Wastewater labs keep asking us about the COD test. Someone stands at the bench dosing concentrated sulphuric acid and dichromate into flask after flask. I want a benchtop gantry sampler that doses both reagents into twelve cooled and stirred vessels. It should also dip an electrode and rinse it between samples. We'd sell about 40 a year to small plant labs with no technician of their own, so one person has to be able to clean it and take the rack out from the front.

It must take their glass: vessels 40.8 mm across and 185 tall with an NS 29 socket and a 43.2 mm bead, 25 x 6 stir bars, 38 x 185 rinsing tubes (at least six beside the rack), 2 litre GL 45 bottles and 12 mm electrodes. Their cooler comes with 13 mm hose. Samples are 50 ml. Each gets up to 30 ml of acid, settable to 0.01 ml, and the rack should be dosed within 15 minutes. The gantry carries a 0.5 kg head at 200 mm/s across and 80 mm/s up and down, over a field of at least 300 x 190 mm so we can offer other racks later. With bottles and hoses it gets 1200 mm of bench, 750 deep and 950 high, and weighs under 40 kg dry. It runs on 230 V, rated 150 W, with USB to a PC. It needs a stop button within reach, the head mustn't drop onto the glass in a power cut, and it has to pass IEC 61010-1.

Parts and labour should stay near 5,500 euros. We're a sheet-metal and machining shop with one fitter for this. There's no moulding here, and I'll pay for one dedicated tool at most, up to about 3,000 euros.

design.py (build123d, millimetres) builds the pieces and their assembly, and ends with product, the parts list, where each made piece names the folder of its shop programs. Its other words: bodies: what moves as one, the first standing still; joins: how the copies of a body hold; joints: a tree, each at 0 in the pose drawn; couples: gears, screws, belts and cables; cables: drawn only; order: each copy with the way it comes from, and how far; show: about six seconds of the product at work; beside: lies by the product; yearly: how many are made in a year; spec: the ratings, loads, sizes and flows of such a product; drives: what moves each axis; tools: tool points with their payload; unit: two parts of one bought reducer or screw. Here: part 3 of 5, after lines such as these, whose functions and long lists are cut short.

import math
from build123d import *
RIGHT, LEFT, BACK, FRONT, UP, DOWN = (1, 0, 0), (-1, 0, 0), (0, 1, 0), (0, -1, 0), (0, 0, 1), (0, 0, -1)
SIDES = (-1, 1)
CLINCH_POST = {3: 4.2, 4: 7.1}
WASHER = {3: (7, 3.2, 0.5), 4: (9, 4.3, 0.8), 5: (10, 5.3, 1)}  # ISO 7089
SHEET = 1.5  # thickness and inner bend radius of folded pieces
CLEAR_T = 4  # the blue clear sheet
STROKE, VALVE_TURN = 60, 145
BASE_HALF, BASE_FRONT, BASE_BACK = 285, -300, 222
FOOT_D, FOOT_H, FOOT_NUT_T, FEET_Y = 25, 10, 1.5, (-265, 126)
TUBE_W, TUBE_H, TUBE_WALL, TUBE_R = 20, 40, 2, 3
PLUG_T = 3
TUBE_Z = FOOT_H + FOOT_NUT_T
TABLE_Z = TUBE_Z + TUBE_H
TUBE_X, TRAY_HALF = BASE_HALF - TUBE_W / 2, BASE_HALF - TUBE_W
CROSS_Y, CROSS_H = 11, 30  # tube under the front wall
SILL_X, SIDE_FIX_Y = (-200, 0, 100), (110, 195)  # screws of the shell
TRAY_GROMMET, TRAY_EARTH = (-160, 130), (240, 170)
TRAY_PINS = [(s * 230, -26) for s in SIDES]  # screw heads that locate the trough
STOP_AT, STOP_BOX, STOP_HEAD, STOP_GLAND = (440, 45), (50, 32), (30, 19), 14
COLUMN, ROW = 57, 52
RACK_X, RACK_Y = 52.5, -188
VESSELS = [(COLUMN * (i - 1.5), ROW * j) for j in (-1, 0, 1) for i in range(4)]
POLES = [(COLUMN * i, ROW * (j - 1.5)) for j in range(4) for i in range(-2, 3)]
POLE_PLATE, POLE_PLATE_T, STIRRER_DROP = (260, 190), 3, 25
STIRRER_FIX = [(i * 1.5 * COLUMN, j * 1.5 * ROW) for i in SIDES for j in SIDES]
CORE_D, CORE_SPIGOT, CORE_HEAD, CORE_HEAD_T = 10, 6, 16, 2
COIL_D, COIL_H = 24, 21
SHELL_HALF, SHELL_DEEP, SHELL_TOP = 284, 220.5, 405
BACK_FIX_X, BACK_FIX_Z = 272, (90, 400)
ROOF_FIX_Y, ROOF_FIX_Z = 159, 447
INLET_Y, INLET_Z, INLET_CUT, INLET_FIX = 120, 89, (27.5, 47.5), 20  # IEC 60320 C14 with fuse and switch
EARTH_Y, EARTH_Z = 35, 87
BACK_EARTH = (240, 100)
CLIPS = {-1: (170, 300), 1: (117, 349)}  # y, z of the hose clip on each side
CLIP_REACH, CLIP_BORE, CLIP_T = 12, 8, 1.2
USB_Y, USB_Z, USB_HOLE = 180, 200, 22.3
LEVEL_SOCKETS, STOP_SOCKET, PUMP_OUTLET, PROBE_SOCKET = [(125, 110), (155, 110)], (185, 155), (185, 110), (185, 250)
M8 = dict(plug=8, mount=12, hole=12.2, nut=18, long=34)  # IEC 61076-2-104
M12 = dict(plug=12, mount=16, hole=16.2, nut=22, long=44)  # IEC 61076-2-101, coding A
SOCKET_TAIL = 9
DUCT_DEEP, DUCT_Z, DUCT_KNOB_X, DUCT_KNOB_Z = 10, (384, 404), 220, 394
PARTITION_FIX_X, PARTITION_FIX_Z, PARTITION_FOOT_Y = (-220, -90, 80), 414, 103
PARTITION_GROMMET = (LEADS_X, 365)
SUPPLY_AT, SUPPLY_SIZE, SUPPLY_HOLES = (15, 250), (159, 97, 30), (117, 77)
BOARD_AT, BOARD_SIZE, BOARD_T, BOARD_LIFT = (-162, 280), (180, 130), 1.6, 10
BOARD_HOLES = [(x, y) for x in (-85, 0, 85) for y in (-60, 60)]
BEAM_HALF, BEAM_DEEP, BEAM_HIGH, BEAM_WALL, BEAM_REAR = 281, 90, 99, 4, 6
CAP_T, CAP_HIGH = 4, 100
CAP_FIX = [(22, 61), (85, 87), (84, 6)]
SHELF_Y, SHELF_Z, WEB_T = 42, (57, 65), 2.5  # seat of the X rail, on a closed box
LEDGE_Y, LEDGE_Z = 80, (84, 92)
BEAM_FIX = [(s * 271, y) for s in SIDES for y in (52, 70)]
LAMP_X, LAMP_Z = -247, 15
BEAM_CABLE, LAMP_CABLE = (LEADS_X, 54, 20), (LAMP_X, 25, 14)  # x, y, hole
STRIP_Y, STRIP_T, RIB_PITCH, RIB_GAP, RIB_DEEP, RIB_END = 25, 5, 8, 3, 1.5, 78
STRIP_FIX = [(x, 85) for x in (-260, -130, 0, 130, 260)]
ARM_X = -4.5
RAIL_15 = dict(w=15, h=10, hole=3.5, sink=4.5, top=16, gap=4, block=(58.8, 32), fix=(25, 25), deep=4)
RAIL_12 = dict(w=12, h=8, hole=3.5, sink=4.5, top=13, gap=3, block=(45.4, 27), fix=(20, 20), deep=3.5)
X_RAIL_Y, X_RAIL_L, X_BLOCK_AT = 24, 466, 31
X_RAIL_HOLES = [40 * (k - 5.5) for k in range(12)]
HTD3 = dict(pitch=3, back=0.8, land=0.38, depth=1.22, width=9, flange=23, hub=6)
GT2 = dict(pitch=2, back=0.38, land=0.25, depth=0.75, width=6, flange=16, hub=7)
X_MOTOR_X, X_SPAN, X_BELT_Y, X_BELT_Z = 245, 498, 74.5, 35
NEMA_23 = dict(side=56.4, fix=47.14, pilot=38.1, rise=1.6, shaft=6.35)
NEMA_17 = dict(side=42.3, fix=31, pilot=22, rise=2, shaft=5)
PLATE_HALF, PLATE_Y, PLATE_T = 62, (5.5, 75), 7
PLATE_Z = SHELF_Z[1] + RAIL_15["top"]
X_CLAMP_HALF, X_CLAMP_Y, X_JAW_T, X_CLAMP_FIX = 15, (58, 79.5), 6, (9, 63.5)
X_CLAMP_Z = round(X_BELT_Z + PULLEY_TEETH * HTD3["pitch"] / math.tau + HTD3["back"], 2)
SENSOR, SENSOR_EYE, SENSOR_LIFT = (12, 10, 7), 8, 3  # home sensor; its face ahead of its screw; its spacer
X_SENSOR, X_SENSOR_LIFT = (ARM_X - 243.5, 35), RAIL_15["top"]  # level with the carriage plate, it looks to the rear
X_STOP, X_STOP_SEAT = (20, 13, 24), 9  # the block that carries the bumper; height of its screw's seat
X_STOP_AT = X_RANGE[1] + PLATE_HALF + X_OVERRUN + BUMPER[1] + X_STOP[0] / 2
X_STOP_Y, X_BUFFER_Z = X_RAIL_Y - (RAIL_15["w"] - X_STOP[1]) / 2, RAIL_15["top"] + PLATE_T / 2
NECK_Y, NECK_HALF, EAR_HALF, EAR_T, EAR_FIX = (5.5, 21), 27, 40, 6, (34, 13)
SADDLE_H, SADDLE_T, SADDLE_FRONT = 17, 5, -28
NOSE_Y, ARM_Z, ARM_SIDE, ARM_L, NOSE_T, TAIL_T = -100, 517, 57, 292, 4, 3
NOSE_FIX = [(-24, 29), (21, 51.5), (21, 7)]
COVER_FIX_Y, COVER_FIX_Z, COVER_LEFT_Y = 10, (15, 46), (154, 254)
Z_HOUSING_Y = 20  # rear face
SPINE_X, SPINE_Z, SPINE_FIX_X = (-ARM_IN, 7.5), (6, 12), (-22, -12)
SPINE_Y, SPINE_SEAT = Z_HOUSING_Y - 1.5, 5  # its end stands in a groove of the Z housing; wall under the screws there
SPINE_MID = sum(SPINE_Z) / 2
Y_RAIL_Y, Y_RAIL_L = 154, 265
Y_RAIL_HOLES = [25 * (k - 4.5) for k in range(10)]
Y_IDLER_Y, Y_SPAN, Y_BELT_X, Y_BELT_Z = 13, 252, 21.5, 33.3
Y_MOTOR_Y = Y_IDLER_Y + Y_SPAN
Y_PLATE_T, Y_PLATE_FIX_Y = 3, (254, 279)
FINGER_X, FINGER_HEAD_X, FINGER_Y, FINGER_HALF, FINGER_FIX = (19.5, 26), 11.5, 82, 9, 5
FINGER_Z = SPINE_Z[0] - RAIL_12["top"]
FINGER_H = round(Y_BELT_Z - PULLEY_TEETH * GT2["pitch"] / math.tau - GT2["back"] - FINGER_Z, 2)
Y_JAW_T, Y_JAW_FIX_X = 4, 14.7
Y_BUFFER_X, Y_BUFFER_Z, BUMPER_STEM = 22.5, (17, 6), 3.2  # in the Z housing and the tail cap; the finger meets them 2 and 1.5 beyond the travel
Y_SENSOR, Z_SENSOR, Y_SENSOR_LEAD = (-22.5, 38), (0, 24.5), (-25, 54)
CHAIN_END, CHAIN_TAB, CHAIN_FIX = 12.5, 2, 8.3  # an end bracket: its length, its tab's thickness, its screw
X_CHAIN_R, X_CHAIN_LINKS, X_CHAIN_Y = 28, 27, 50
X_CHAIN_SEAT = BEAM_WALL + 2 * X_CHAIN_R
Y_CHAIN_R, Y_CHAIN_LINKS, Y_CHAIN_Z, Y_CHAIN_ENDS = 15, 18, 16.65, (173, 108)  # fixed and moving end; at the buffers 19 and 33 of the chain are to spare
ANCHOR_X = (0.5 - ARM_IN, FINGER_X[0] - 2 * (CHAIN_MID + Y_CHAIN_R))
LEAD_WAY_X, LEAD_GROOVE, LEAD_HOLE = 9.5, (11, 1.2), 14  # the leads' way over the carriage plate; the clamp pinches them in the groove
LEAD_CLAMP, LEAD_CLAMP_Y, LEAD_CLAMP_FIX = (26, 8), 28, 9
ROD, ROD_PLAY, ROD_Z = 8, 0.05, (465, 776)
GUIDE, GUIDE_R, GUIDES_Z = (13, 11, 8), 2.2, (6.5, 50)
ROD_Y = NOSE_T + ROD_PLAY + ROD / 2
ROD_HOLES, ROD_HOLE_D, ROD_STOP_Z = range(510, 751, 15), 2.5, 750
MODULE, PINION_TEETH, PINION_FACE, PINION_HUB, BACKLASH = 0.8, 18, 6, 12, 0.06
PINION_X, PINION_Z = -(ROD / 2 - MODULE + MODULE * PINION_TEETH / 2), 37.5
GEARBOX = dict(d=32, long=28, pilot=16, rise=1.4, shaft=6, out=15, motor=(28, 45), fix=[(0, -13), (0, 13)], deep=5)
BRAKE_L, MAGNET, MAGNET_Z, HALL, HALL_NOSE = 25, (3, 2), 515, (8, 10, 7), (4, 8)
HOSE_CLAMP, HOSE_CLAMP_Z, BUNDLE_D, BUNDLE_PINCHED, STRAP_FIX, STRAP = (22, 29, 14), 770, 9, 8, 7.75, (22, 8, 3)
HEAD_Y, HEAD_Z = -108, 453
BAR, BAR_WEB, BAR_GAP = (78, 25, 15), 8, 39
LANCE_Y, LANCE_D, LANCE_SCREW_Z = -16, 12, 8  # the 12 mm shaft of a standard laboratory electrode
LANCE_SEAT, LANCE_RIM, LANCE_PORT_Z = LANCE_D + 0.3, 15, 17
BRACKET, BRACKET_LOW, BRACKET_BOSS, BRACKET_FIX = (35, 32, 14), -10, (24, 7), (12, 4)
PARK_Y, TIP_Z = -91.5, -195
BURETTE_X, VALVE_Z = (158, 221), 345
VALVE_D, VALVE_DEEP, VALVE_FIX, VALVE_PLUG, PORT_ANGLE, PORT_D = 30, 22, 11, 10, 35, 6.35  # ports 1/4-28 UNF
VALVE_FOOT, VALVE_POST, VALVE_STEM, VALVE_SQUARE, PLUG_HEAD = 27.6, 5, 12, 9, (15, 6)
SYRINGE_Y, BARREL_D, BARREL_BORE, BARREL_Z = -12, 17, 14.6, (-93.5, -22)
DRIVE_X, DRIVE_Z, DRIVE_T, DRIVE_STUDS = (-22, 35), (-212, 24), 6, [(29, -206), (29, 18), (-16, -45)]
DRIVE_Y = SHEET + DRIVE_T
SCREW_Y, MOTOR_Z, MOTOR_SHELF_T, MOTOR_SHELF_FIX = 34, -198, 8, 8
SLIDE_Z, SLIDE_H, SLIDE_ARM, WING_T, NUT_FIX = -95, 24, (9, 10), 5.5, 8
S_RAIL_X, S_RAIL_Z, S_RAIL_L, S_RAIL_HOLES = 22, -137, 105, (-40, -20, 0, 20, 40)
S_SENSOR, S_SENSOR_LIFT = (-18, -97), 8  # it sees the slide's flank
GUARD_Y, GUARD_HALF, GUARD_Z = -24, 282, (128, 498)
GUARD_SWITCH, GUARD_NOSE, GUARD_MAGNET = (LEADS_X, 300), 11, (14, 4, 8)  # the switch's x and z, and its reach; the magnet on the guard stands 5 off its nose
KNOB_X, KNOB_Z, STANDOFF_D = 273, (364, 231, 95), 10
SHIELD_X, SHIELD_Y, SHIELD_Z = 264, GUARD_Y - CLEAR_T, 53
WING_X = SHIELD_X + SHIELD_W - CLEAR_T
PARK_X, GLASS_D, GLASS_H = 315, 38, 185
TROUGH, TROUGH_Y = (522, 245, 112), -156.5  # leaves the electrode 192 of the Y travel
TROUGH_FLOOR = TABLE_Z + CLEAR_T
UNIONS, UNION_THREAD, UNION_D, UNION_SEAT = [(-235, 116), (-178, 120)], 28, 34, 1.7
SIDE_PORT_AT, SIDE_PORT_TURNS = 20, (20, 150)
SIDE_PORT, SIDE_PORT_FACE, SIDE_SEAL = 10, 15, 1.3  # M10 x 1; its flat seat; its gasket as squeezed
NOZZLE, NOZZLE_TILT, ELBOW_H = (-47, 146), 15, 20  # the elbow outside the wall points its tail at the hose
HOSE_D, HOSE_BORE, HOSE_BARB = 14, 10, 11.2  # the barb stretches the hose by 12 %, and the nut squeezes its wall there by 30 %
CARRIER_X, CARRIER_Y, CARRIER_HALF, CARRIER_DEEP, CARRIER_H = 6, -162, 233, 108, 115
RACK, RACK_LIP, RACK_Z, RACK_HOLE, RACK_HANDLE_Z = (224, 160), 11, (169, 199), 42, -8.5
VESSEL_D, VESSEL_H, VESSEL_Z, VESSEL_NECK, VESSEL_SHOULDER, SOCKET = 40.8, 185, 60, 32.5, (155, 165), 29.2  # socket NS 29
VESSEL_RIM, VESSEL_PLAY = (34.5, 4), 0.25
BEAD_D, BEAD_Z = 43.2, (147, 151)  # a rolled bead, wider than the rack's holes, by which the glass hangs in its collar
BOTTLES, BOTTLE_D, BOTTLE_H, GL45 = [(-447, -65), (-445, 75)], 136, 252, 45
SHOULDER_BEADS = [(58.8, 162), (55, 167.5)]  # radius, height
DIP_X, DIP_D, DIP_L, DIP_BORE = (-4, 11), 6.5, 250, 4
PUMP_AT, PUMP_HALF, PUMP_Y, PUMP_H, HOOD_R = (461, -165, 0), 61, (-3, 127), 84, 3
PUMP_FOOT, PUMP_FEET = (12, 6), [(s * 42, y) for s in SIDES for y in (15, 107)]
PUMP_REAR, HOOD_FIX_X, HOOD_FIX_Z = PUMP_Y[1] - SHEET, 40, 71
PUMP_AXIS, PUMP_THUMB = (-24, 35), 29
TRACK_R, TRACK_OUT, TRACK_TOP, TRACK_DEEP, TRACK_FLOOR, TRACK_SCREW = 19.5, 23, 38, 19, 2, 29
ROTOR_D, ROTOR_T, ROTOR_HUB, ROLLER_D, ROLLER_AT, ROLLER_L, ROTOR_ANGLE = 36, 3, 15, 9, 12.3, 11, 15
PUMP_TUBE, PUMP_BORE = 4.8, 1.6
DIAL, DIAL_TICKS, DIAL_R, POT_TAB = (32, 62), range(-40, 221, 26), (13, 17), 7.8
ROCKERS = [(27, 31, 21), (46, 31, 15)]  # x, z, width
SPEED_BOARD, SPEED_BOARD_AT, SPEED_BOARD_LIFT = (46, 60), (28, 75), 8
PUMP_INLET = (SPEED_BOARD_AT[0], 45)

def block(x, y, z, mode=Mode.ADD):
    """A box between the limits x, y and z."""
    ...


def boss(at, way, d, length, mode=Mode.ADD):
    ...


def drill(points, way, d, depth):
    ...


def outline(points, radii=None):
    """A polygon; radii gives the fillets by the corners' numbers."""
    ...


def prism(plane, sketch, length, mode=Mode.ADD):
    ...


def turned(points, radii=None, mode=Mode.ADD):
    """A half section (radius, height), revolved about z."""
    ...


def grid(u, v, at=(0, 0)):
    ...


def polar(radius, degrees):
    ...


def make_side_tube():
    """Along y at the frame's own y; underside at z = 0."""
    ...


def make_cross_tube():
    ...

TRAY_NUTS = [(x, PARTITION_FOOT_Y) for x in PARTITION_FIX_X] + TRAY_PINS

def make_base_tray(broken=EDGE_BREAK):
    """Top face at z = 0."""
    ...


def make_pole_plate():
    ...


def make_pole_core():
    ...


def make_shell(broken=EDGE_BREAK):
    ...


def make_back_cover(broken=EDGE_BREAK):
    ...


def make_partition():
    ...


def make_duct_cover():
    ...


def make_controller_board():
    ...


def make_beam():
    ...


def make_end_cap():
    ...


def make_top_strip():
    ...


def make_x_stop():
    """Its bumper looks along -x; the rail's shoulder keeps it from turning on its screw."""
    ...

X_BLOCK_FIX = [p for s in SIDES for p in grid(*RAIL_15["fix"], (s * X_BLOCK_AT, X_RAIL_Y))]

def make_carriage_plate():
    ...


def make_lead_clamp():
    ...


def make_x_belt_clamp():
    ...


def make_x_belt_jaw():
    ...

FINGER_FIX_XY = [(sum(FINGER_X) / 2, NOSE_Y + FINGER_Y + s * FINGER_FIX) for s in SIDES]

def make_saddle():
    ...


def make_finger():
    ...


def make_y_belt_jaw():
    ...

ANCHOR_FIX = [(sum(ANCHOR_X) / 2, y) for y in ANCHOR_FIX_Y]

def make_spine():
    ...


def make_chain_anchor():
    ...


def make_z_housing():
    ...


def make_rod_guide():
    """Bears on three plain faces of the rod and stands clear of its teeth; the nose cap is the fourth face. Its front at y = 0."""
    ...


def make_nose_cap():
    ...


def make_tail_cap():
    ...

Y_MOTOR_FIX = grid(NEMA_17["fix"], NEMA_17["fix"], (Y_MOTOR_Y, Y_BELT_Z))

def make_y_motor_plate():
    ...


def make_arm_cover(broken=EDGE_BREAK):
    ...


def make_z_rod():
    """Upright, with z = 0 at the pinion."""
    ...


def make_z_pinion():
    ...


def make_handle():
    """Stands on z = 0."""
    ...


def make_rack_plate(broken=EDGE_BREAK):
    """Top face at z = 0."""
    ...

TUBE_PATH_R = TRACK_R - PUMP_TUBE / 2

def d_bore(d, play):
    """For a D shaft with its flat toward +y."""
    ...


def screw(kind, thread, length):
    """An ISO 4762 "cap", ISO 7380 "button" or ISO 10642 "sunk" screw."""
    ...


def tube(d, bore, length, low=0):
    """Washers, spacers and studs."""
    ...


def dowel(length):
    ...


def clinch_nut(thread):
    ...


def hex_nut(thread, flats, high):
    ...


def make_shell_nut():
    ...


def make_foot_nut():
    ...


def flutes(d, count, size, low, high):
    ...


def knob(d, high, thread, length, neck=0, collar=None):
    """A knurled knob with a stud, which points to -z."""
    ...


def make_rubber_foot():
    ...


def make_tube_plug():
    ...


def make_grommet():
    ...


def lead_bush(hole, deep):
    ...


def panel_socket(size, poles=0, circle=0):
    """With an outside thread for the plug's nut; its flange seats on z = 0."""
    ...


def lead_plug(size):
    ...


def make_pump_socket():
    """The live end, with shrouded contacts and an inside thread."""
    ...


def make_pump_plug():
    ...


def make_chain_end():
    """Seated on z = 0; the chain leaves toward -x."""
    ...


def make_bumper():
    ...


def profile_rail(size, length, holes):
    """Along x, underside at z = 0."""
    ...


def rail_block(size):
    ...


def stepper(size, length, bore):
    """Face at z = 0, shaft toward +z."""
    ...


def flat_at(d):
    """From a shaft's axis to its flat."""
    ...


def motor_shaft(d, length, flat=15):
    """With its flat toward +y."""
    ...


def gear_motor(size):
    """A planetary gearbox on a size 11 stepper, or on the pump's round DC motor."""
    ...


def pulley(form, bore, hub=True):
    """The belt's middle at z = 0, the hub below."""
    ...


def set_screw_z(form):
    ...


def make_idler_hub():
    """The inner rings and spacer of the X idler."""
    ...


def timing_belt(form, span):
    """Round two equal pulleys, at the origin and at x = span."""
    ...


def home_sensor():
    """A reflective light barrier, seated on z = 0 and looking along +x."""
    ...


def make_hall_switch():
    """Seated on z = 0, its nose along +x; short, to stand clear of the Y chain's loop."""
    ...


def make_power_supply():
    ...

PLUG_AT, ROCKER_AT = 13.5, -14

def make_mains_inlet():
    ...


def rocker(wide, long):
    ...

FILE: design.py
def make_mains_plug():
    with BuildPart() as plug:
        block((-12.04, 12.04), (-8.04, 8.04), (-14, 3))  # grips in the inlet
        with BuildSketch(Plane.XY.offset(3)):
            RectangleRounded(27, 20, 3)
        with BuildSketch(Plane.XY.offset(55)):
            RectangleRounded(16, 14, 5)
        loft()
        turned([(0, 55), (6.5, 55), (5, 69), (0, 69)])
        for z in (58, 61.5, 65):  # the ribs of its bend guard
            turned([(4.2, z), (7, z), (7, z + 1.2), (4.2, z + 1.2)], mode=Mode.SUBTRACT)
    return plug.part


def rocker_housing(wide):
    with BuildPart() as housing:
        block((-wide / 2, wide / 2), (-10.5, 10.5), (0, 2))
        block((1 - wide / 2, wide / 2 - 1), (-9.5, 9.5), (-13, 0))
        block((2.5 - wide / 2, wide / 2 - 2.5), (-7.5, 7.5), (-3, 2), Mode.SUBTRACT)
        for s in SIDES:  # sprung barbs behind the panel
            prism(Plane.YZ.offset(-3), outline([(s * 9.5, -SHEET), (s * 10.1, -SHEET), (s * 9.5, -6)]), 6)
            block((-wide / 2, wide / 2), (s * 8, s * 8.7), (-11, -0.5), Mode.SUBTRACT)
        with Locations(*[(x, y, -16) for x, y in grid(wide / 3, 10)]):
            Box(0.8, 4.8, 7)
    return housing.part


def make_stop_body():
    """It stands on z = 0, with its cable gland toward +y."""
    side, high = STOP_BOX
    with BuildPart() as body:
        with BuildSketch():
            RectangleRounded(side, side, 5)
        extrude(amount=high)
        fillet(body.edges().group_by(Axis.Z)[-1], 2)
        drill([(*p, high) for p in grid(side - 12, side - 12)], DOWN, 5, 2)  # the lid's screws
        boss((0, 0, high), UP, 22, 7)
        drill([(0, 0, high + 2)], UP, 10, 5)
        with BuildSketch(Plane.XZ.offset(-side / 2)):
            with Locations((0, high / 2)):
                RegularPolygon(7.5, 6, major_radius=False)
        extrude(amount=4 - STOP_GLAND)
        boss((0, side / 2, high / 2), BACK, 11, STOP_GLAND)
    return body.part


def make_stop_button():
    """The lid lies at z = 0."""
    d, high = STOP_HEAD
    with BuildPart() as button:
        turned([(0, 2), (5, 2), (5, 11), (d / 2, 11), (d / 2, high), (0, high)], {4: 5})
    return button.part


def make_guard_switch():
    """Its flange seats on z = 0; its nose looks at the magnet on the guard."""
    r = M8["mount"] / 2
    with BuildPart() as switch:
        turned([(0, -SOCKET_TAIL), (r, -SOCKET_TAIL), (r, 0), (r + 3, 0), (r + 3, 3), (r, 3), (r, GUARD_NOSE), (0, GUARD_NOSE)])
    return switch.part


def make_usb_socket():
    with BuildPart() as usb:
        turned([(0, -25), (10, -25), (10, -14), (11, -14), (11, 0), (14, 0), (14, 3), (0, 3)])
        block((-4.2, 4.2), (-3.9, 3.9), (-6, 3), Mode.SUBTRACT)  # USB B
    return usb.part


def make_lamp():
    with BuildPart() as lamp:
        turned([(0, 0), (2.9, 0), (2.9, 1), (2.5, 1), (2.5, 8.6), (0, 8.6)], {4: 2.4})
        block((-1.5, 1.5), (-0.25, 0.25), (-4, 0))
    return lamp.part


CLIP_HIGH, CLIP_LEGS = CLIP_BORE / 2 + CLIP_T, 2.6


def make_hose_clip():
    """A P-clip that squeezes the bundle; its screw at the origin."""
    with BuildPart() as clip:
        block((-5, 5), (-5, CLIP_REACH), (0, CLIP_LEGS))
        boss((-5, CLIP_REACH, CLIP_HIGH), RIGHT, 2 * CLIP_HIGH, 10)
        drill([(-5, CLIP_REACH, CLIP_HIGH)], RIGHT, CLIP_BORE, 10)
        drill([(0, 0)], UP, 4.4, CLIP_LEGS)
    return clip.part


def make_potentiometer():
    """Its shoulder at z = 0."""
    with BuildPart() as pot:
        turned([(0, -8.5), (8.25, -8.5), (8.25, 0), (3.5, 0), (3.5, 7), (3.02, 7), (3.02, -2), (0, -2)])
        block((POT_TAB - 0.5, POT_TAB + 0.5), (-1.2, 1.2), (-1, 1.4))  # keeps it from turning
    return pot.part


def make_speed_knob():
    with BuildPart() as part:
        turned([(7, 0), (10, 0), (10, 2.5), (8, 3), (7, 17), (5.5, 17), (5.5, 16), (0, 16), (0, 12.5), (3, 12.5), (3, 5), (7, 5)])
        flutes(15.5, 16, 1.6, 4, 17)
    return part.part


# Liquid path and glass

def port_ways():
    return [(0, 0, -1)] + [(s * math.sin(math.radians(PORT_ANGLE)), 0, math.cos(math.radians(PORT_ANGLE))) for s in SIDES]


PORT_FLOOR, CHANNEL, LANCE_TIP = 9, 2, 1.2  # every passage has the bore of the PTFE lines, 3 x 2


def make_valve_body():
    centre = Vector(0, SYRINGE_Y, 0)
    with BuildPart() as valve:
        boss((0, -2, 0), FRONT, VALVE_D, VALVE_DEEP - 2)
        drill([(0, -2, 0)], FRONT, VALVE_PLUG + 0.04, 15.1)
        drill([(0, -2, 0)], FRONT, PLUG_HEAD[0] + 0.1, PLUG_HEAD[1] + 0.15)
        for way in port_ways():
            drill([centre], way, CHANNEL, VALVE_D)
            drill([centre + Vector(way) * PORT_FLOOR], way, PORT_D, VALVE_D)
        drill([(s * VALVE_FIX, -VALVE_DEEP, 0) for s in SIDES], BACK, VALVE_POST, VALVE_DEEP)
        drill([(s * VALVE_FIX, -VALVE_DEEP, 0) for s in SIDES], BACK, 6, 3)
    return valve.part


def sector(radius, start, end):
    with BuildSketch() as fan:
        with BuildLine():
            Polyline(polar(radius, start), (0, 0), polar(radius, end))
            CenterArc((0, 0), radius, start, end - start)
        make_face()
    return fan.sketch


LUG_AT, LUG_HALF, LUG_R = 90 - VALVE_TURN / 2, 10, 7.5


def make_valve_flange():
    """Steel. It seats on the burette plate and centres in the gearbox's bore; the screws bear on its two posts, not on PTFE."""
    with BuildPart() as ring:
        boss((0, -0.2, 0), FRONT, VALVE_D + 2, 1.8)
        boss((0, -2, 0), BACK, VALVE_FOOT, 2 + SHEET)
        boss((0, SHEET, 0), BACK, GEARBOX["pilot"] + 0.06, 3)
        chamfer(ring.edges().group_by(Axis.Y)[-1], 0.4)
        for s in SIDES:
            boss((s * VALVE_FIX, -2, 0), FRONT, VALVE_POST, VALVE_DEEP - 5)
        drill([(0, -2, 0)], BACK, VALVE_STEM + 0.2, DRIVE_Y)
        drill([(s * VALVE_FIX, SHEET, 0) for s in SIDES], FRONT, 3.2, VALVE_DEEP)
        prism(Plane.XZ, sector(LUG_R + 0.2, LUG_AT - LUG_HALF - 0.5, LUG_AT + VALVE_TURN + LUG_HALF + 0.5), 2, Mode.SUBTRACT)  # the end stops
    return ring.part


def valve_square():
    with BuildSketch() as square:
        RectangleRounded(VALVE_SQUARE, VALVE_SQUARE, 1.5)
    return square.sketch

def make_valve_stem():
    """Steel. It takes the whole flat of the D shaft, turns the plug by a square, and meets the end stops with its lug."""
    with BuildPart() as stem:
        boss((0, -2, 0), BACK, VALVE_STEM, 6.4)
        prism(Plane.XZ.offset(2), valve_square(), PLUG_HEAD[1] - 0.45)
        prism(Plane.XZ.offset(0.1), sector(LUG_R, LUG_AT - LUG_HALF, LUG_AT + LUG_HALF), 1.8)
        prism(Plane.XZ.offset(-DRIVE_Y), d_bore(GEARBOX["shaft"], 0.04), VALVE_DEEP, Mode.SUBTRACT)
    return stem.part


def make_valve_plug():
    with BuildPart() as plug:
        boss((0, -2.05, 0), FRONT, VALVE_PLUG, 15)
        boss((0, -2.05, 0), FRONT, *PLUG_HEAD)
        prism(Plane.XZ.offset(2), valve_square(), PLUG_HEAD[1] - 0.45, Mode.SUBTRACT)
        for way in port_ways()[:2]:
            drill([Vector(0, SYRINGE_Y, 0) - Vector(way) * 0.4], way, CHANNEL, VALVE_PLUG)
    return plug.part


def make_tube_fitting():
    """1/4-28 UNF, flat bottom at z = 0."""
    with BuildPart() as fitting:
        boss((0, 0, 0), UP, PORT_D, 7)
        with BuildSketch(Plane.XY.offset(7)):
            RegularPolygon(4.8, 6)
        extrude(amount=7)
        drill([(0, 0)], UP, CHANNEL, 14)
    return fitting.part


def make_syringe_cap():
    with BuildPart() as cap:
        turned([(CHANNEL / 2, -PORT_FLOOR), (PORT_D / 2, -PORT_FLOOR), (PORT_D / 2, -15.2), (9.3, -15.2), (9.3, BARREL_Z[1]), (BARREL_BORE / 2, BARREL_Z[1]),
                (BARREL_BORE / 2, BARREL_Z[1] - 2), (CHANNEL / 2, BARREL_Z[1] - 2)])
        flutes(18.6, 18, 1.2, BARREL_Z[1], -15.2)
    return cap.part


def make_plunger():
    top, r = BARREL_Z[1] - 2.5, BARREL_BORE / 2 - 0.02
    with BuildPart() as plunger:
        turned([(0, top), (r, top), (r, top - 8), (3.5, top - 8), (3.5, SLIDE_Z), (0, SLIDE_Z)])
        drill([(0, 0, SLIDE_Z)], UP, 3, 8)
    return plunger.part


def make_probe():
    """A redox electrode; it rests on z = 0."""
    tip = TIP_Z - BAR[2]
    with BuildPart() as probe:
        turned([(0, tip), (1.5, tip), (1.5, -152), (LANCE_D / 2, -147), (LANCE_D / 2, 0), (LANCE_RIM / 2, 0), (LANCE_RIM / 2, 31), (5.5, 33), (5.5, 41), (0, 41)])
    return probe.part


def make_probe_cap():
    with BuildPart() as cap:
        turned([(0, 48), (6.8, 48), (6.8, 98), (4, 104), (3, 116), (0, 116)])
    return cap.part


def make_lance():
    """Its head has a 1/4-28 UNF flat-bottom port, as the valves have."""
    tip, rim, top = TIP_Z - BAR[2], LANCE_RIM / 2, LANCE_PORT_Z + 7
    with BuildPart() as lance:
        turned([(LANCE_TIP / 2, tip), (LANCE_TIP, tip), (3, tip + 15), (3, -BAR[2]), (LANCE_D / 2, -BAR[2]), (LANCE_D / 2, 0), (rim, 0), (rim, 12), (5.5, 12), (5.5, top),
                (PORT_D / 2, top), (PORT_D / 2, LANCE_PORT_Z), (CHANNEL / 2, LANCE_PORT_Z), (CHANNEL / 2, tip + 15)])
    return lance.part


def make_glass_tube():
    r = GLASS_D / 2
    with BuildPart() as glass:
        turned([(0, 0), (r, 0), (r, GLASS_H), (r - 1.4, GLASS_H), (r - 1.4, 2), (0, 2)], {1: 4, 4: 3})
    return glass.part


VESSEL_WALL = 1.8


def make_vessel():
    r, neck, (low, high), (rim, lip) = VESSEL_D / 2, VESSEL_NECK / 2, VESSEL_SHOULDER, VESSEL_RIM
    rise = BEAD_D / 2 - r
    with BuildPart() as vessel:
        turned([(0, 0), (r, 0), (r, BEAD_Z[0]), (r + rise, BEAD_Z[0] + rise), (r + rise, BEAD_Z[1] - rise), (r, BEAD_Z[1]), (r, low), (neck, high), (neck, VESSEL_H - lip - 1),
                (rim / 2, VESSEL_H - lip), (rim / 2, VESSEL_H), (SOCKET / 2, VESSEL_H), (SOCKET / 2 - 1, high), (r - VESSEL_WALL, low - 2), (r - VESSEL_WALL, 2), (0, 2)],
               {1: 3, 3: 1, 4: 1, 10: 1})
    return vessel.part


def make_stir_bar():
    with BuildPart() as bar:
        boss((-12.5, 0, 5), RIGHT, 6, 25)
        fillet(bar.edges().filter_by(GeomType.CIRCLE), 2.5)
    return bar.part


def make_sample():
    with BuildPart() as liquid:
        boss((0, 0, 2), UP, VESSEL_D - 2 * VESSEL_WALL, 46)
        block((-13, 13), (-3.5, 3.5), (2, 8.5), Mode.SUBTRACT)
    return liquid.part


def make_bottle():
    r, wall = BOTTLE_D / 2, 3
    with BuildPart() as bottle:
        turned([(0, 0), (r, 0), (r, 152), (20, 214), (20, 224), (23, 226), (20, 228), (20, 234), (GL45 / 2, 234), (GL45 / 2, BOTTLE_H), (16.5, BOTTLE_H), (16.5, 213),
                (r - wall, 151), (r - wall, 4), (0, 4)], {1: 14, 2: 55, 3: 12, 12: 52, 13: 11})
        for radius, z in SHOULDER_BEADS:
            with Locations((0, 0, z)):
                Torus(radius, 1.5)
    return bottle.part


def make_bottle_cap():
    with BuildPart() as cap:
        turned([(GL45 / 2, -22), (27, -22), (27, 6), (17, 6), (17, 3), (GL45 / 2, 3)], {2: 2})
        flutes(54, 24, 3.2, -18, 6)
    return cap.part


def dip_tube(deep, top, bore):
    """Seated on the insert at z = 0; its connector ends at top."""
    with BuildPart() as dip:
        turned([(bore / 2, -deep), (DIP_D / 2, -deep), (DIP_D / 2, 0), (4.5, 0), (4.5, 1.5), (DIP_D / 2, 1.5), (DIP_D / 2, top), (bore / 2, top)])
    return dip.part


def make_level_probe_cap():
    r = DIP_D / 2
    with BuildPart() as cap:
        turned([(r, 99), (r + 1, 99), (r + 1, 121), (r, 123), (r, 141), (0, 141), (0, 119), (r, 119)])
    return cap.part


def make_union():
    """A PVC bulkhead union; its gasket lies on z = 0."""
    with BuildPart() as union:
        turned([(8, -16), (UNION_THREAD / 2, -16), (UNION_THREAD / 2, 0), (19, 0), (19, 8), (UNION_D / 2, 8), (UNION_D / 2, 46), (14, 46), (14, 62), (8, 62)], {6: 2})
        drill([(0, 0, SIDE_PORT_AT)], LEFT, SIDE_PORT, UNION_D)
        drill([(-SIDE_PORT_FACE, 0, SIDE_PORT_AT)], LEFT, SIDE_PORT + 6, UNION_D)
    return union.part


def make_union_elbow():
    """It seats on z = 0 and is the union's back nut; its spout points to +y, which is down."""
    with BuildPart() as elbow:
        boss((0, 0, 0), DOWN, 36, 26)
        boss((0, 0, -17), BACK, 16, 46)
        drill([(0, 0, 0)], DOWN, UNION_THREAD, 23)
        drill([(0, 0, -17)], BACK, 12, 46)
    return elbow.part


def make_nozzle():
    """It seats on the wall at z = 0, and is the back nut of the hose elbow."""
    with BuildPart() as nozzle:
        turned([(SIDE_PORT / 2, 0), (7.5, 0), (7.5, 12), (6, 14), (6, 35), (4.5, 38), (3, 38), (3, 11), (SIDE_PORT / 2, 11)])
        flutes(15, 8, 2, 2, 12)
    return nozzle.part


def hose_end():
    """A barbed tail on z = 0. Its fluted nut clamps the hose on the barb, and is drawn as part of it."""
    tail, hose = HOSE_BORE / 2, HOSE_D / 2
    with BuildPart() as end:
        turned([(2.5, 0), (7.5, 0), (7.5, 2), (9.5, 2), (9.5, 13), (hose, 13), (hose, 4), (tail, 4), (tail, 9), (HOSE_BARB / 2, 9.5), (tail - 0.3, 14), (2.5, 14)])
        flutes(19, 8, 4, 2, 13)
    return end.part


def make_hose_nipple():
    """M10 x 1, seated on its gasket at z = 0."""
    with BuildPart() as nipple:
        add(hose_end())
        add(tube(SIDE_PORT, 5, 8, -8))
    return nipple.part


ELBOW_TAIL, ELBOW_STEM = Pos(0, -10, ELBOW_H) * Rot(90, 0, 0), 14


def make_hose_elbow():
    """M10 x 1 through the wall, seated on its gasket at z = 0; its tail points to -y."""
    with BuildPart() as elbow:
        boss((0, 0, 0), UP, 15, ELBOW_H + 7)
        fillet(elbow.edges().group_by(Axis.Z)[-1], 1)
        boss((0, 0, 0), DOWN, SIDE_PORT, ELBOW_STEM)
        boss((0, 0, ELBOW_H), FRONT, 11, 10)
        add(ELBOW_TAIL * hose_end())
        drill([(0, 0, -ELBOW_STEM)], UP, 6, ELBOW_STEM + ELBOW_H + 3)
        drill([(0, 0, ELBOW_H)], FRONT, 5, 10)
    return elbow.part


def make_vent_plug():
    with BuildPart() as plug:
        add(knob(15, 8, SIDE_PORT, 8))
        flutes(15, 6, 4, 2, 8)
    return plug.part


def make_hose_coupling():
    with BuildPart() as coupling:
        turned([(14, 48), (18.5, 48), (18.5, 66), (7, 66), (7, 78), (5, 78), (5, 62), (14, 62)], {2: 2, 4: 1.5})
        flutes(37, 8, 9, 48, 66)
    return coupling.part


def make_pump_tube():
    top = TRACK_TOP + 7
    with BuildPart() as hose:
        with BuildLine() as path:
            Line((-TUBE_PATH_R, top), (-TUBE_PATH_R, 0))
            ThreePointArc((-TUBE_PATH_R, 0), (0, -TUBE_PATH_R), (TUBE_PATH_R, 0))
            Line((TUBE_PATH_R, 0), (TUBE_PATH_R, top))
        with BuildSketch(Plane((-TUBE_PATH_R, top, 0), z_dir=FRONT)):
            Circle(PUMP_TUBE / 2 - 0.02)
            Circle(PUMP_BORE / 2, mode=Mode.SUBTRACT)
        sweep(path=path.wire())
    return hose.part


# Places

def frame(origin, z, x):
    return Plane(origin, x_dir=x, z_dir=z).location


def fit(place, points, way, part):
    """Copies whose shank, along -z, points that way."""
    return [place * Plane(p, z_dir=-Vector(way)).location * part for p in points]


def each(places, offset, part):
    return [place * offset * part for place in places]


def fit_each(places, points, way, part):
    return [copy for place in places for copy in fit(place, points, way, part)]


def fit_sides(place, points, part):
    """On the left and on the right, pointing inward."""
    return [copy for s in SIDES for copy in fit(place, [(s * x, y, z) for x, y, z in points], (-s, 0, 0), part)]


BENCH = HERE = Location()
STIRRER = Pos(RACK_X, RACK_Y, TABLE_Z - STIRRER_DROP)
BOARD = frame((BOARD_AT[0], BEAM_DEEP + BOARD_LIFT, BOARD_AT[1]), BACK, LEFT)
SUPPLY = frame((SUPPLY_AT[0], BEAM_DEEP + SHEET, SUPPLY_AT[1]), BACK, RIGHT)
INLET = frame((SHELL_HALF, INLET_Y, INLET_Z), RIGHT, BACK)
STOP, USB = Pos(*STOP_AT), frame((-SHELL_HALF, USB_Y, USB_Z), LEFT, BACK)
HOSE_CLIPS = [frame((s * SHELL_HALF, *CLIPS[s]), (s, 0, 0), (0, -s, 0)) for s in SIDES]
EARTHS = [frame((SHELL_HALF - SHEET, EARTH_Y, EARTH_Z), LEFT, BACK), frame((*TRAY_EARTH, TABLE_Z), UP, BACK), frame((BACK_EARTH[0], SHELL_DEEP, BACK_EARTH[1]), FRONT, UP)]
BEAM = Pos(0, 0, SHELL_TOP)
X_RAIL = BEAM * Pos(ARM_X, X_RAIL_Y, SHELF_Z[1])
X_STOPS = [BEAM * Pos(ARM_X + s * X_STOP_AT, X_STOP_Y, SHELF_Z[1]) * Rot(0, 0, 90 - 90 * s) for s in SIDES]
X_MOTOR = BEAM * frame((X_MOTOR_X, BEAM_DEEP, X_BELT_Z), FRONT, RIGHT)
X_PULLEY = X_MOTOR * Pos(0, 0, BEAM_DEEP - X_BELT_Y)
X_IDLER = X_PULLEY * Pos(-X_SPAN, 0, 0)
X_CLAMP = BEAM * Pos(ARM_X, 0, X_CLAMP_Z)
CARRIAGE = BEAM * Pos(ARM_X, 0, PLATE_Z)
SADDLE = CARRIAGE * Pos(0, 0, PLATE_T)
ARM = Pos(ARM_X, NOSE_Y, ARM_Z)
FINGER = ARM * Pos(0, FINGER_Y, FINGER_Z)
X_CHAIN = [BEAM * Pos(ARM_X - X_CLAMP_HALF, X_CHAIN_Y, z) for z in (BEAM_WALL, X_CHAIN_SEAT)]
Y_CHAIN = [ARM * frame((x, y, Y_CHAIN_Z), way, BACK) for x, y, way in zip((ANCHOR_X[1], FINGER_X[0]), Y_CHAIN_ENDS, (RIGHT, LEFT))]
Y_RAIL = ARM * frame((0, Y_RAIL_Y, SPINE_Z[0]), DOWN, BACK)
Y_MOTOR = ARM * frame((SPINE_X[1], Y_MOTOR_Y, Y_BELT_Z), RIGHT, BACK)
Y_PULLEY = Y_MOTOR * Pos(0, 0, Y_BELT_X - SPINE_X[1])
Y_IDLER = Y_PULLEY * Pos(-Y_SPAN, 0, 0)
Z_MOTOR = ARM * frame((PINION_X, Z_HOUSING_Y, PINION_Z), FRONT, RIGHT)
PINION = Z_MOTOR * Pos(0, 0, GEARBOX["out"] - 2 * PINION_FACE)
ROD_AXIS = Pos(ARM_X, NOSE_Y + ROD_Y, 0)
CLAMP = ROD_AXIS * Pos(0, 0, HOSE_CLAMP_Z)
HEAD = Pos(ARM_X, HEAD_Y, HEAD_Z)
PARKS = [Pos(s * (WING_X - BRACKET[1]), PARK_Y, HEAD_Z) * Rot(0, 0, -90 * s) for s in SIDES]
HEADS = [HEAD, PARKS[1]]
LANCES = [PARKS[1] * Pos(s * COLUMN / 2, LANCE_Y, BAR[2]) for s in SIDES]
PROBE = HEAD * Pos(COLUMN / 2, LANCE_Y, BAR[2])
BURETTES = [Pos(x, 0, VALVE_Z) for x in BURETTE_X]
VALVE_MOTOR, S_MOTOR, SYRINGE = frame((0, DRIVE_Y, 0), FRONT, RIGHT), Pos(0, SCREW_Y, MOTOR_Z), Pos(0, SYRINGE_Y, 0)
S_RAIL = frame((S_RAIL_X, DRIVE_Y, S_RAIL_Z), BACK, UP)
S_SENSOR_PLACE = frame((S_SENSOR[0], DRIVE_Y + S_SENSOR_LIFT, S_SENSOR[1]), BACK, RIGHT)
SHELF_CORNERS = [Pos(s * WING_X, SHIELD_Y - CLEAR_T, CLEAR_T / 2) * Rot(0, 90 - 90 * s, 0) for s in SIDES]
UNION_PLACES = [frame((-TROUGH[0] / 2, y, z), LEFT, BACK) for y, z in UNIONS]
UNION_BODIES = [place * Pos(0, 0, UNION_SEAT) * Rot(0, 0, turn) for place, turn in zip(UNION_PLACES, SIDE_PORT_TURNS)]
SIDE_PORTS = [body * frame((-SIDE_PORT_FACE, 0, SIDE_PORT_AT), LEFT, UP) for body in UNION_BODIES]
NOZZLE_PLACE, WALL_PORT = frame((CLEAR_T - TROUGH[0] / 2, *NOZZLE), RIGHT, BACK), frame((-TROUGH[0] / 2, *NOZZLE), LEFT, UP)
ELBOW = WALL_PORT * Pos(0, 0, SIDE_SEAL) * Rot(0, 0, NOZZLE_TILT)
CARRIER = Pos(CARRIER_X, CARRIER_Y, TROUGH_FLOOR)
RACK_TOP, RACK_LOW = Pos(RACK_X, RACK_Y, RACK_Z[1]), Pos(RACK_X, RACK_Y, RACK_Z[0])
STATIONS = [Pos(RACK_X + x, RACK_Y + y, VESSEL_Z) for x, y in VESSELS]
BOTTLE_MOUTHS = [Pos(x, y, BOTTLE_H) for x, y in BOTTLES]
PUMP = Pos(*PUMP_AT)
PUMP_HEAD = PUMP * frame((PUMP_AXIS[0], 0, PUMP_AXIS[1]), FRONT, RIGHT)
ROLLERS = [PUMP_HEAD * Pos(*polar(s * ROLLER_AT, ROTOR_ANGLE)) for s in SIDES]
POT = PUMP * frame((DIAL[0], 0, DIAL[1]), FRONT, RIGHT)
SWITCHES = [PUMP * frame((x, 0, z), FRONT, RIGHT) for x, z, _ in ROCKERS]
SPEED = PUMP * Pos(*SPEED_BOARD_AT, PUMP_FOOT[1] + SPEED_BOARD_LIFT)
*LEVEL_PORTS, STOP_PORT, PROBE_PORT, OUTLET_PORT = [frame((-SHELL_HALF, *p), LEFT, BACK) for p in (*LEVEL_SOCKETS, STOP_SOCKET, PROBE_SOCKET, PUMP_OUTLET)]
INLET_PORT = PUMP * frame((PUMP_INLET[0], PUMP_REAR, PUMP_INLET[1]), BACK, RIGHT)
GUARD_PORT, MAGNET_PLACE = [frame((GUARD_SWITCH[0], y, GUARD_SWITCH[1]), way, RIGHT) for y, way in ((0, FRONT), (GUARD_Y, BACK))]
SILL_FIX, SIDE_FIX = [(x, CROSS_Y) for x in SILL_X], [(s * TUBE_X, y) for s in SIDES for y in SIDE_FIX_Y]
FEET = [(s * TUBE_X, y) for s in SIDES for y in FEET_Y]


def pulley_screws(place, form, shaft, part):
    """One on the shaft's flat, the other a quarter turn from it."""
    return fit(place, [(0, flat_at(shaft) + 5, set_screw_z(form))], FRONT, part) + fit(place, [(shaft / 2 + 5, 0, set_screw_z(form))], LEFT, part)


if __name__ == "__main__":
    cap = {size: screw("cap", *size) for size in ((3, 8), (3, 10), (3, 12), (3, 16), (3, 20), (3, 25), (4, 8), (4, 12), (4, 16), (5, 16))}
    button = {size: screw("button", *size) for size in ((3, 4), (3, 6), (3, 8), (3, 10), (3, 12), (3, 16), (3, 20), (3, 30), (4, 6), (4, 8), (4, 16))}
    washer = {thread: tube(*size) for thread, size in WASHER.items()}
    sunk = {size: screw("sunk", *size) for size in ((3, 6), (3, 8), (3, 10), (4, 16))}
    nut_m3, nut_m4, hex_m4, set_m3x3, set_m3x5 = clinch_nut(3), clinch_nut(4), hex_nut(4, 7, 3.2), tube(3, 0, 3, -3), tube(3, 0, 5, -5)
    sensor, grommet, glass, handle, rack_plate = home_sensor(), make_grommet(), make_glass_tube(), make_handle(), make_rack_plate()
    geared, geared_shaft, panel_nut = gear_motor(GEARBOX), motor_shaft(GEARBOX["shaft"], GEARBOX["out"], 12), hex_nut(22, 27, 3)
    inner, behind, sensor_spacer = SHELL_HALF - SHEET, BEAM_DEEP + SHEET, tube(6, 3.2, SENSOR_LIFT)
    small_plug, chain_end, fitting, bumper = lead_plug(M8), make_chain_end(), make_tube_fitting(), make_bumper()
    assembly = Compound(children=[
        # Base and stirrer
        Pos(0, 0, TABLE_Z) * make_base_tray(),  # Base tray
        *each([Pos(s * TUBE_X, 0, TUBE_Z) for s in SIDES], HERE, make_side_tube()),  # Side tube
        Pos(0, CROSS_Y, TABLE_Z - SHEET - CROSS_H / 2) * make_cross_tube(),  # Cross tube
        *each([frame((s * TUBE_X, y, TUBE_Z + TUBE_H / 2), way, RIGHT) for y, way in ((BASE_FRONT + PLUG_T, FRONT), (BASE_BACK - PLUG_T, BACK)) for s in SIDES], HERE, make_tube_plug()),  # Tube plug
        *fit(BENCH, [(*p, TUBE_Z) for p in FEET], UP, make_foot_nut()),  # Foot nut
        *each([Pos(*p, FOOT_H) for p in FEET], HERE, make_rubber_foot()),  # Rubber foot
        *fit(BENCH, [(*p, TABLE_Z - SHEET) for p in SILL_FIX] + [(*p, TABLE_Z) for p in SIDE_FIX], DOWN, make_shell_nut()),  # Shell nut
        *fit(BENCH, [(*p, TABLE_Z) for p in TRAY_PINS], DOWN, cap[4, 8]),  # Locating screw
        *fit(BENCH, [(*p, TABLE_Z - SHEET) for p in TRAY_NUTS], UP, nut_m4),  # Tray nut
        Pos(*TRAY_GROMMET, TABLE_Z) * grommet,  # Tray grommet
        *each([STIRRER * Pos(*p) for p in STIRRER_FIX], HERE, tube(CLINCH_POST[4], 4, STIRRER_DROP)),  # Stirrer standoff
        STIRRER * make_pole_plate(),  # Pole plate
        *each([STIRRER * Pos(*p) for p in POLES], HERE, make_pole_core()),  # Pole core
        *each([STIRRER * Pos(*p) for p in POLES], HERE, tube(COIL_D, CORE_D + 0.1, COIL_H)),  # Stirrer coil
        *fit(STIRRER, [(*p, -POLE_PLATE_T) for p in STIRRER_FIX], UP, cap[4, 12]),  # Stirrer screw
        # Housing
        BENCH * make_shell(),  # Shell
        *fit(BENCH, [(*p, TABLE_Z + SHEET) for p in SILL_FIX + SIDE_FIX], DOWN, button[4, 16]),  # Shell screw
        *fit(BENCH, [(x, y, SHELL_TOP - SHEET) for x, y in BEAM_FIX], UP, nut_m4),  # Beam nut
        *fit(BENCH, [(s * BACK_FIX_X, SHELL_DEEP - SHEET, z) for s in SIDES for z in BACK_FIX_Z], BACK, nut_m4),  # Back nut
        *fit(BENCH, [(inner, INLET_Y + s * INLET_FIX, INLET_Z) for s in SIDES], RIGHT, nut_m3),  # Inlet nut
        *fit_each(HOSE_CLIPS, [(0, 0, -SHEET)], UP, nut_m4),  # Clip nut
        *fit(BENCH, [(s * KNOB_X, SHEET, z) for z in KNOB_Z for s in SIDES], BACK, tube(4, 0, 10)),  # Guard stud
        *fit(BENCH, [(x + u, 0, VALVE_Z + v) for x in BURETTE_X for u, v in DRIVE_STUDS], FRONT, tube(4, 0, 12)),  # Burette stud
        BENCH * make_back_cover(),  # Back cover
        *fit(BENCH, [(-inner + SHEET, ROOF_FIX_Y, ROOF_FIX_Z)], LEFT, nut_m4) + fit(BENCH, [(inner - SHEET, ROOF_FIX_Y, ROOF_FIX_Z)], RIGHT, nut_m4),  # Roof nut
        *fit_sides(BENCH, [(SHELL_HALF, ROOF_FIX_Y, ROOF_FIX_Z)], button[4, 6]),  # Roof screw
        *fit(BENCH, [(s * BACK_FIX_X, SHELL_DEEP + SHEET, z) for s in SIDES for z in BACK_FIX_Z], FRONT, button[4, 6]),  # Back screw
        BENCH * make_duct_cover(),  # Duct cover
        *fit(BENCH, [(s * DUCT_KNOB_X, 0, DUCT_KNOB_Z) for s in SIDES], BACK, tube(7, 4.3, DUCT_DEEP - SHEET)),  # Duct spacer
        *fit(BENCH, [(s * DUCT_KNOB_X, -DUCT_DEEP, DUCT_KNOB_Z) for s in SIDES], BACK, knob(16, 10, 4, 18)),  # Duct knob
        *each(HOSE_CLIPS, HERE, make_hose_clip()),  # Hose clip
        *each(HOSE_CLIPS, Pos(0, 0, CLIP_LEGS), washer[4]),  # Clip washer
        *each(HOSE_CLIPS, Pos(0, 0, CLIP_LEGS + WASHER[4][2]), button[4, 8]),  # Clip screw
        # Electrics
        BENCH * make_partition(),  # Partition
        *fit(BENCH, [(x, behind, PARTITION_FIX_Z) for x in PARTITION_FIX_X], FRONT, button[4, 8]),  # Partition screw
        *fit(BENCH, [(x, PARTITION_FOOT_Y, TABLE_Z + SHEET) for x in PARTITION_FIX_X], DOWN, button[4, 6]),  # Partition foot screw
        *fit(BENCH, [(PARTITION_GROMMET[0], behind, PARTITION_GROMMET[1])], FRONT, grommet),  # Partition grommet
        SUPPLY * make_power_supply(),  # Power supply
        *fit(SUPPLY, [(*p, -SHEET) for p in grid(*SUPPLY_HOLES)], UP, washer[3]),  # Supply washer
        *fit(SUPPLY, [(*p, -SHEET - WASHER[3][2]) for p in grid(*SUPPLY_HOLES)], UP, button[3, 4]),  # Supply screw
        *each([BOARD * Pos(*p, -BOARD_LIFT) for p in BOARD_HOLES], HERE, tube(CLINCH_POST[3], 3, BOARD_LIFT)),  # Board standoff
        BOARD * make_controller_board(),  # Controller board
        *fit(BOARD, [(*p, BOARD_T) for p in BOARD_HOLES], DOWN, button[3, 6]),  # Board screw
        INLET * make_mains_inlet(),  # Mains inlet
        INLET * Pos(0, ROCKER_AT, 0) * rocker(19, 13),  # Mains rocker
        *fit(INLET, [(s * INLET_FIX, 0, 3) for s in SIDES], DOWN, sunk[3, 8]),  # Inlet screw
        INLET * Pos(0, PLUG_AT, 0) * make_mains_plug(),  # Mains plug
        *fit_each(EARTHS, [(0, 0, -SHEET)], UP, button[4, 8]),  # Earth screw
        *each(EARTHS, HERE, tube(8, 4.3, 0.8)),  # Earth terminal
        *each(EARTHS, Pos(0, 0, 0.8), tube(8, 4.3, 0.5)),  # Earth washer
        *each(EARTHS, Pos(0, 0, 1.3), hex_m4),  # Earth nut
        *each(LEVEL_PORTS, HERE, panel_socket(M8, 3, 3.4)),  # Panel socket
        *each(LEVEL_PORTS, HERE, small_plug),  # Lead plug
        STOP_PORT * panel_socket(M8, 4, 3.5),  # Stop socket
        STOP_PORT * small_plug,  # Stop plug
        PROBE_PORT * panel_socket(M8),  # Electrode socket
        PROBE_PORT * small_plug,  # Electrode plug
        *each([*LEVEL_PORTS, STOP_PORT, PROBE_PORT, GUARD_PORT], Pos(0, 0, -SHEET - 5), hex_nut(M8["mount"], M8["nut"], 5)),  # Socket nut
        OUTLET_PORT * make_pump_socket(),  # Pump socket
        OUTLET_PORT * make_pump_plug(),  # Pump plug
        INLET_PORT * panel_socket(M12, 4, 5),  # Pump inlet
        INLET_PORT * lead_plug(M12),  # Pump coupler
        *each([OUTLET_PORT, INLET_PORT], Pos(0, 0, -SHEET - 5), hex_nut(M12["mount"], M12["nut"], 5)),  # Pump socket nut
        STOP * make_stop_body(),  # Stop switch
        STOP * Pos(0, 0, STOP_BOX[1]) * make_stop_button(),  # Stop button
        GUARD_PORT * make_guard_switch(),  # Guard switch
        USB * make_usb_socket(),  # USB socket
        USB * Pos(0, 0, -SHEET - 3) * panel_nut,  # Panel nut
        BEAM * frame((LAMP_X, BEAM_WALL + 1, LAMP_Z), FRONT, RIGHT) * make_lamp(),  # Lamp
        # X axis
        BEAM * make_beam(),  # Beam
        *fit(BEAM, [(*BEAM_CABLE[:2], 0)], UP, lead_bush(BEAM_CABLE[2], BEAM_WALL)),  # Beam bush
        *fit(BEAM, [(*LAMP_CABLE[:2], 0)], UP, lead_bush(LAMP_CABLE[2], BEAM_WALL)),  # Lamp bush
        *fit(BEAM, [(*p, BEAM_WALL) for p in BEAM_FIX], DOWN, cap[4, 8]),  # Beam screw
        *each([BEAM * Pos(x, 0, 0) for x in (-BEAM_HALF - CAP_T, BEAM_HALF)], HERE, make_end_cap()),  # End cap
        *fit_sides(BEAM, [(BEAM_HALF + CAP_T, y, z) for y, z in CAP_FIX], button[3, 10]),  # End cap screw
        BEAM * Pos(0, 0, LEDGE_Z[1] + STRIP_T) * make_top_strip(),  # Top strip
        *fit(BEAM, [(*p, LEDGE_Z[1] + STRIP_T) for p in STRIP_FIX], DOWN, sunk[3, 10]),  # Strip screw
        X_RAIL * profile_rail(RAIL_15, X_RAIL_L, X_RAIL_HOLES),  # X rail
        *each([X_RAIL * Pos(s * X_BLOCK_AT, 0, 0) for s in SIDES], HERE, rail_block(RAIL_15)),  # X block
        *fit(X_RAIL, [(x, 0, RAIL_15["h"] - RAIL_15["sink"]) for x in X_RAIL_HOLES], DOWN, cap[3, 12]),  # X rail screw
        *each(X_STOPS, HERE, make_x_stop()),  # X stop
        *each(X_STOPS, Pos(0, 0, X_STOP_SEAT), cap[4, 16]),  # X stop screw
        *fit_each(X_STOPS, [(-X_STOP[0] / 2, 0, X_BUFFER_Z)], LEFT, bumper),  # X buffer
        BEAM * Pos(*X_SENSOR, SHELF_Z[1]) * tube(6, 3.2, X_SENSOR_LIFT),  # X sensor spacer

        BEAM * frame((*X_SENSOR, SHELF_Z[1] + X_SENSOR_LIFT), UP, BACK) * sensor,  # X sensor
        *fit(BEAM, [(*X_SENSOR, SHELF_Z[1] + X_SENSOR_LIFT + SENSOR[2])], DOWN, button[3, 30]),  # X sensor screw
        X_MOTOR * stepper(NEMA_23, 41, NEMA_23["shaft"]),  # X motor
        X_MOTOR * motor_shaft(NEMA_23["shaft"], 21),  # X motor shaft
        *fit(X_MOTOR, [(*p, -5) for p in grid(NEMA_23["fix"], NEMA_23["fix"])], UP, cap[4, 12]),  # X motor screw
        X_PULLEY * pulley(HTD3, NEMA_23["shaft"]),  # X pulley
        *pulley_screws(X_PULLEY, HTD3, NEMA_23["shaft"], set_m3x5),  # X set screw
        X_IDLER * pulley(HTD3, 10.06, hub=False),  # X idler
        X_IDLER * make_idler_hub(),  # X idler hub
        X_IDLER * Pos(0, 0, X_BELT_Y - BEAM_DEEP - 1) * washer[5],  # X idler washer
        *fit(X_IDLER, [(0, 0, X_BELT_Y - BEAM_DEEP - 1)], UP, cap[5, 16]),  # X idler screw
        X_IDLER * timing_belt(HTD3, X_SPAN),  # X belt
        CARRIAGE * make_carriage_plate(),  # Carriage plate
        *fit(CARRIAGE, [(*p, PLATE_T) for p in X_BLOCK_FIX], DOWN, sunk[3, 10]),  # Carriage screw
        X_CLAMP * make_x_belt_clamp(),  # X belt clamp
        *fit(CARRIAGE, [(s * X_CLAMP_FIX[0], X_CLAMP_FIX[1], PLATE_T) for s in SIDES], DOWN, sunk[4, 16]),  # X clamp screw
        X_CLAMP * make_x_belt_jaw(),  # X belt jaw
        *fit(X_CLAMP, [(s * X_CLAMP_FIX[0], X_CLAMP_FIX[1], -X_JAW_T) for s in SIDES], UP, cap[3, 12]),  # X jaw screw
        *each(X_CHAIN, HERE, chain_end),  # X chain end
        *each(X_CHAIN[:1], Pos(CHAIN_FIX, 0, CHAIN_TAB), sunk[3, 6]),  # Chain floor screw
        *each(X_CHAIN[1:] + Y_CHAIN, Pos(CHAIN_FIX, 0, CHAIN_TAB), sunk[3, 8]),  # Chain screw
        CARRIAGE * Pos(LEAD_WAY_X, LEAD_CLAMP_Y, PLATE_T) * make_lead_clamp(),  # Lead clamp
        *fit(CARRIAGE, [(LEAD_WAY_X + s * LEAD_CLAMP_FIX, LEAD_CLAMP_Y, PLATE_T + SHEET) for s in SIDES], DOWN, button[3, 6]),  # Lead clamp screw
        # Y axis
        SADDLE * make_saddle(),  # Saddle
        *fit(SADDLE, [(s * EAR_FIX[0], EAR_FIX[1], EAR_T) for s in SIDES], DOWN, cap[4, 12]),  # Saddle screw
        ARM * frame((0, -NOSE_Y, SPINE_Z[0]), DOWN, BACK) * rail_block(RAIL_12),  # Y block
        *fit(SADDLE, [(x, y, SADDLE_H - SADDLE_T) for x, y in grid(*RAIL_12["fix"]) if y > 0], UP, cap[3, 8]),  # Y block rear screw
        *fit(SADDLE, [(x, y, SADDLE_H - SADDLE_T) for x, y in grid(*RAIL_12["fix"]) if y < 0], UP, sunk[3, 8]),  # Y block front screw
        FINGER * make_finger(),  # Finger
        *fit(SADDLE, [(*p, SADDLE_H - SADDLE_T) for p in FINGER_FIX_XY], UP, sunk[3, 10]),  # Finger screw
        FINGER * Pos(0, 0, FINGER_H) * make_y_belt_jaw(),  # Y belt jaw
        *fit(FINGER, [(Y_JAW_FIX_X, s * FINGER_FIX, FINGER_H + Y_JAW_T) for s in SIDES], DOWN, cap[3, 8]),  # Y jaw screw
        ARM * make_spine(),  # Spine
        ARM * Pos(0, 0, SPINE_Z[1]) * make_chain_anchor(),  # Chain anchor
        *fit(ARM, [(*p, SPINE_Z[0]) for p in ANCHOR_FIX], UP, button[3, 12]),  # Anchor screw
        *each(Y_CHAIN, HERE, chain_end),  # Y chain end
        Y_RAIL * profile_rail(RAIL_12, Y_RAIL_L, Y_RAIL_HOLES),  # Y rail
        *fit(Y_RAIL, [(x, 0, RAIL_12["h"] - RAIL_12["sink"]) for x in Y_RAIL_HOLES], DOWN, cap[3, 8]),  # Y rail screw
        ARM * Pos(*Y_SENSOR, SPINE_Z[0] - SENSOR_LIFT) * sensor_spacer,  # Y sensor spacer
        ARM * frame((*Y_SENSOR, SPINE_Z[0] - SENSOR_LIFT), DOWN, RIGHT) * sensor,  # Y sensor
        *fit(ARM, [(*Y_SENSOR, SPINE_Z[0] - SENSOR_LIFT - SENSOR[2])], UP, button[3, 16]),  # Y sensor screw
        ARM * Pos(SPINE_X[1], 0, 0) * make_y_motor_plate(),  # Y motor plate
        *fit(ARM, [(SPINE_X[1] + Y_PLATE_T, y, SPINE_MID) for y in Y_PLATE_FIX_Y], LEFT, button[3, 8]),  # Y plate screw
        Y_MOTOR * stepper(NEMA_17, 34, NEMA_17["shaft"]),  # Y motor
        Y_MOTOR * motor_shaft(NEMA_17["shaft"], 18),  # Y motor shaft
        *fit(ARM, [(SPINE_X[1] + Y_PLATE_T, y, z) for y, z in Y_MOTOR_FIX], LEFT, sunk[3, 6]),  # Y motor screw
        Y_PULLEY * pulley(GT2, NEMA_17["shaft"]),  # Y pulley
        *pulley_screws(Y_PULLEY, GT2, NEMA_17["shaft"], set_m3x5),  # Y set screw
        Y_IDLER * pulley(GT2, 3.04, hub=False),  # Y idler
        Y_IDLER * Pos(0, 0, -15) * dowel(20),  # Y idler pin
        Y_IDLER * timing_belt(GT2, Y_SPAN),  # Y belt
        *fit(ARM, [(Y_BUFFER_X, Z_HOUSING_Y, Y_BUFFER_Z[0])], BACK, bumper) + fit(ARM, [(Y_BUFFER_X, ARM_L - TAIL_T, Y_BUFFER_Z[1])], FRONT, bumper),  # Y buffer
        ARM * Pos(0, ARM_L, 0) * make_tail_cap(),  # Tail cap
        *fit(ARM, [(x, ARM_L, SPINE_MID) for x in SPINE_FIX_X], FRONT, sunk[3, 10]),  # Tail screw
        ARM * make_arm_cover(),  # Arm cover
        *fit(ARM, [(-ARM_SIDE / 2, y, SPINE_MID) for y in COVER_LEFT_Y], RIGHT, button[3, 8]),  # Cover tail screw
        *fit_sides(ARM, [(ARM_SIDE / 2, COVER_FIX_Y, z) for z in COVER_FIX_Z], button[3, 8]),  # Cover screw
        # Z axis
        ARM * make_z_housing(),  # Z housing
        *fit(ARM, [(x, SPINE_Y - SPINE_SEAT, SPINE_MID) for x in SPINE_FIX_X], BACK, cap[3, 12]),  # Z housing screw
        *each([ARM * Pos(0, NOSE_T, z) for z in GUIDES_Z], HERE, make_rod_guide()),  # Rod guide
        ARM * make_nose_cap(),  # Nose cap
        *fit(ARM, [(x, 0, z) for x, z in NOSE_FIX], BACK, button[3, 12]),  # Nose screw
        ARM * frame((*Z_SENSOR, SPINE_Z[1]), UP, FRONT) * make_hall_switch(),  # Z sensor
        *fit(ARM, [(*Z_SENSOR, SPINE_Z[1] + HALL[2])], DOWN, button[3, 12]),  # Z sensor screw
        Z_MOTOR * geared,  # Z motor
        Z_MOTOR * geared_shaft,  # Z motor shaft
        Z_MOTOR * tube(GEARBOX["motor"][0], 0, BRAKE_L, -GEARBOX["long"] - GEARBOX["motor"][1] - BRAKE_L),  # Z brake
        *fit(Z_MOTOR, [(*p, 6) for p in GEARBOX["fix"]], DOWN, cap[3, 10]),  # Z motor screw
        PINION * make_z_pinion(),  # Z pinion
        *fit(PINION, [(0, flat_at(GEARBOX["shaft"]) + 3, PINION_FACE / 2)], FRONT, set_m3x3),  # Z set screw
        ROD_AXIS * Pos(0, 0, ARM_Z + PINION_Z) * make_z_rod(),  # Z rod
        *fit(ROD_AXIS, [(0, ROD / 2 - 0.1, MAGNET_Z)], BACK, tube(MAGNET[0], 0, MAGNET[1])),  # Z magnet
        *fit(ROD_AXIS, [(0, ROD / 2, ROD_STOP_Z)], FRONT, cap[3, 8]),  # Z stop screw
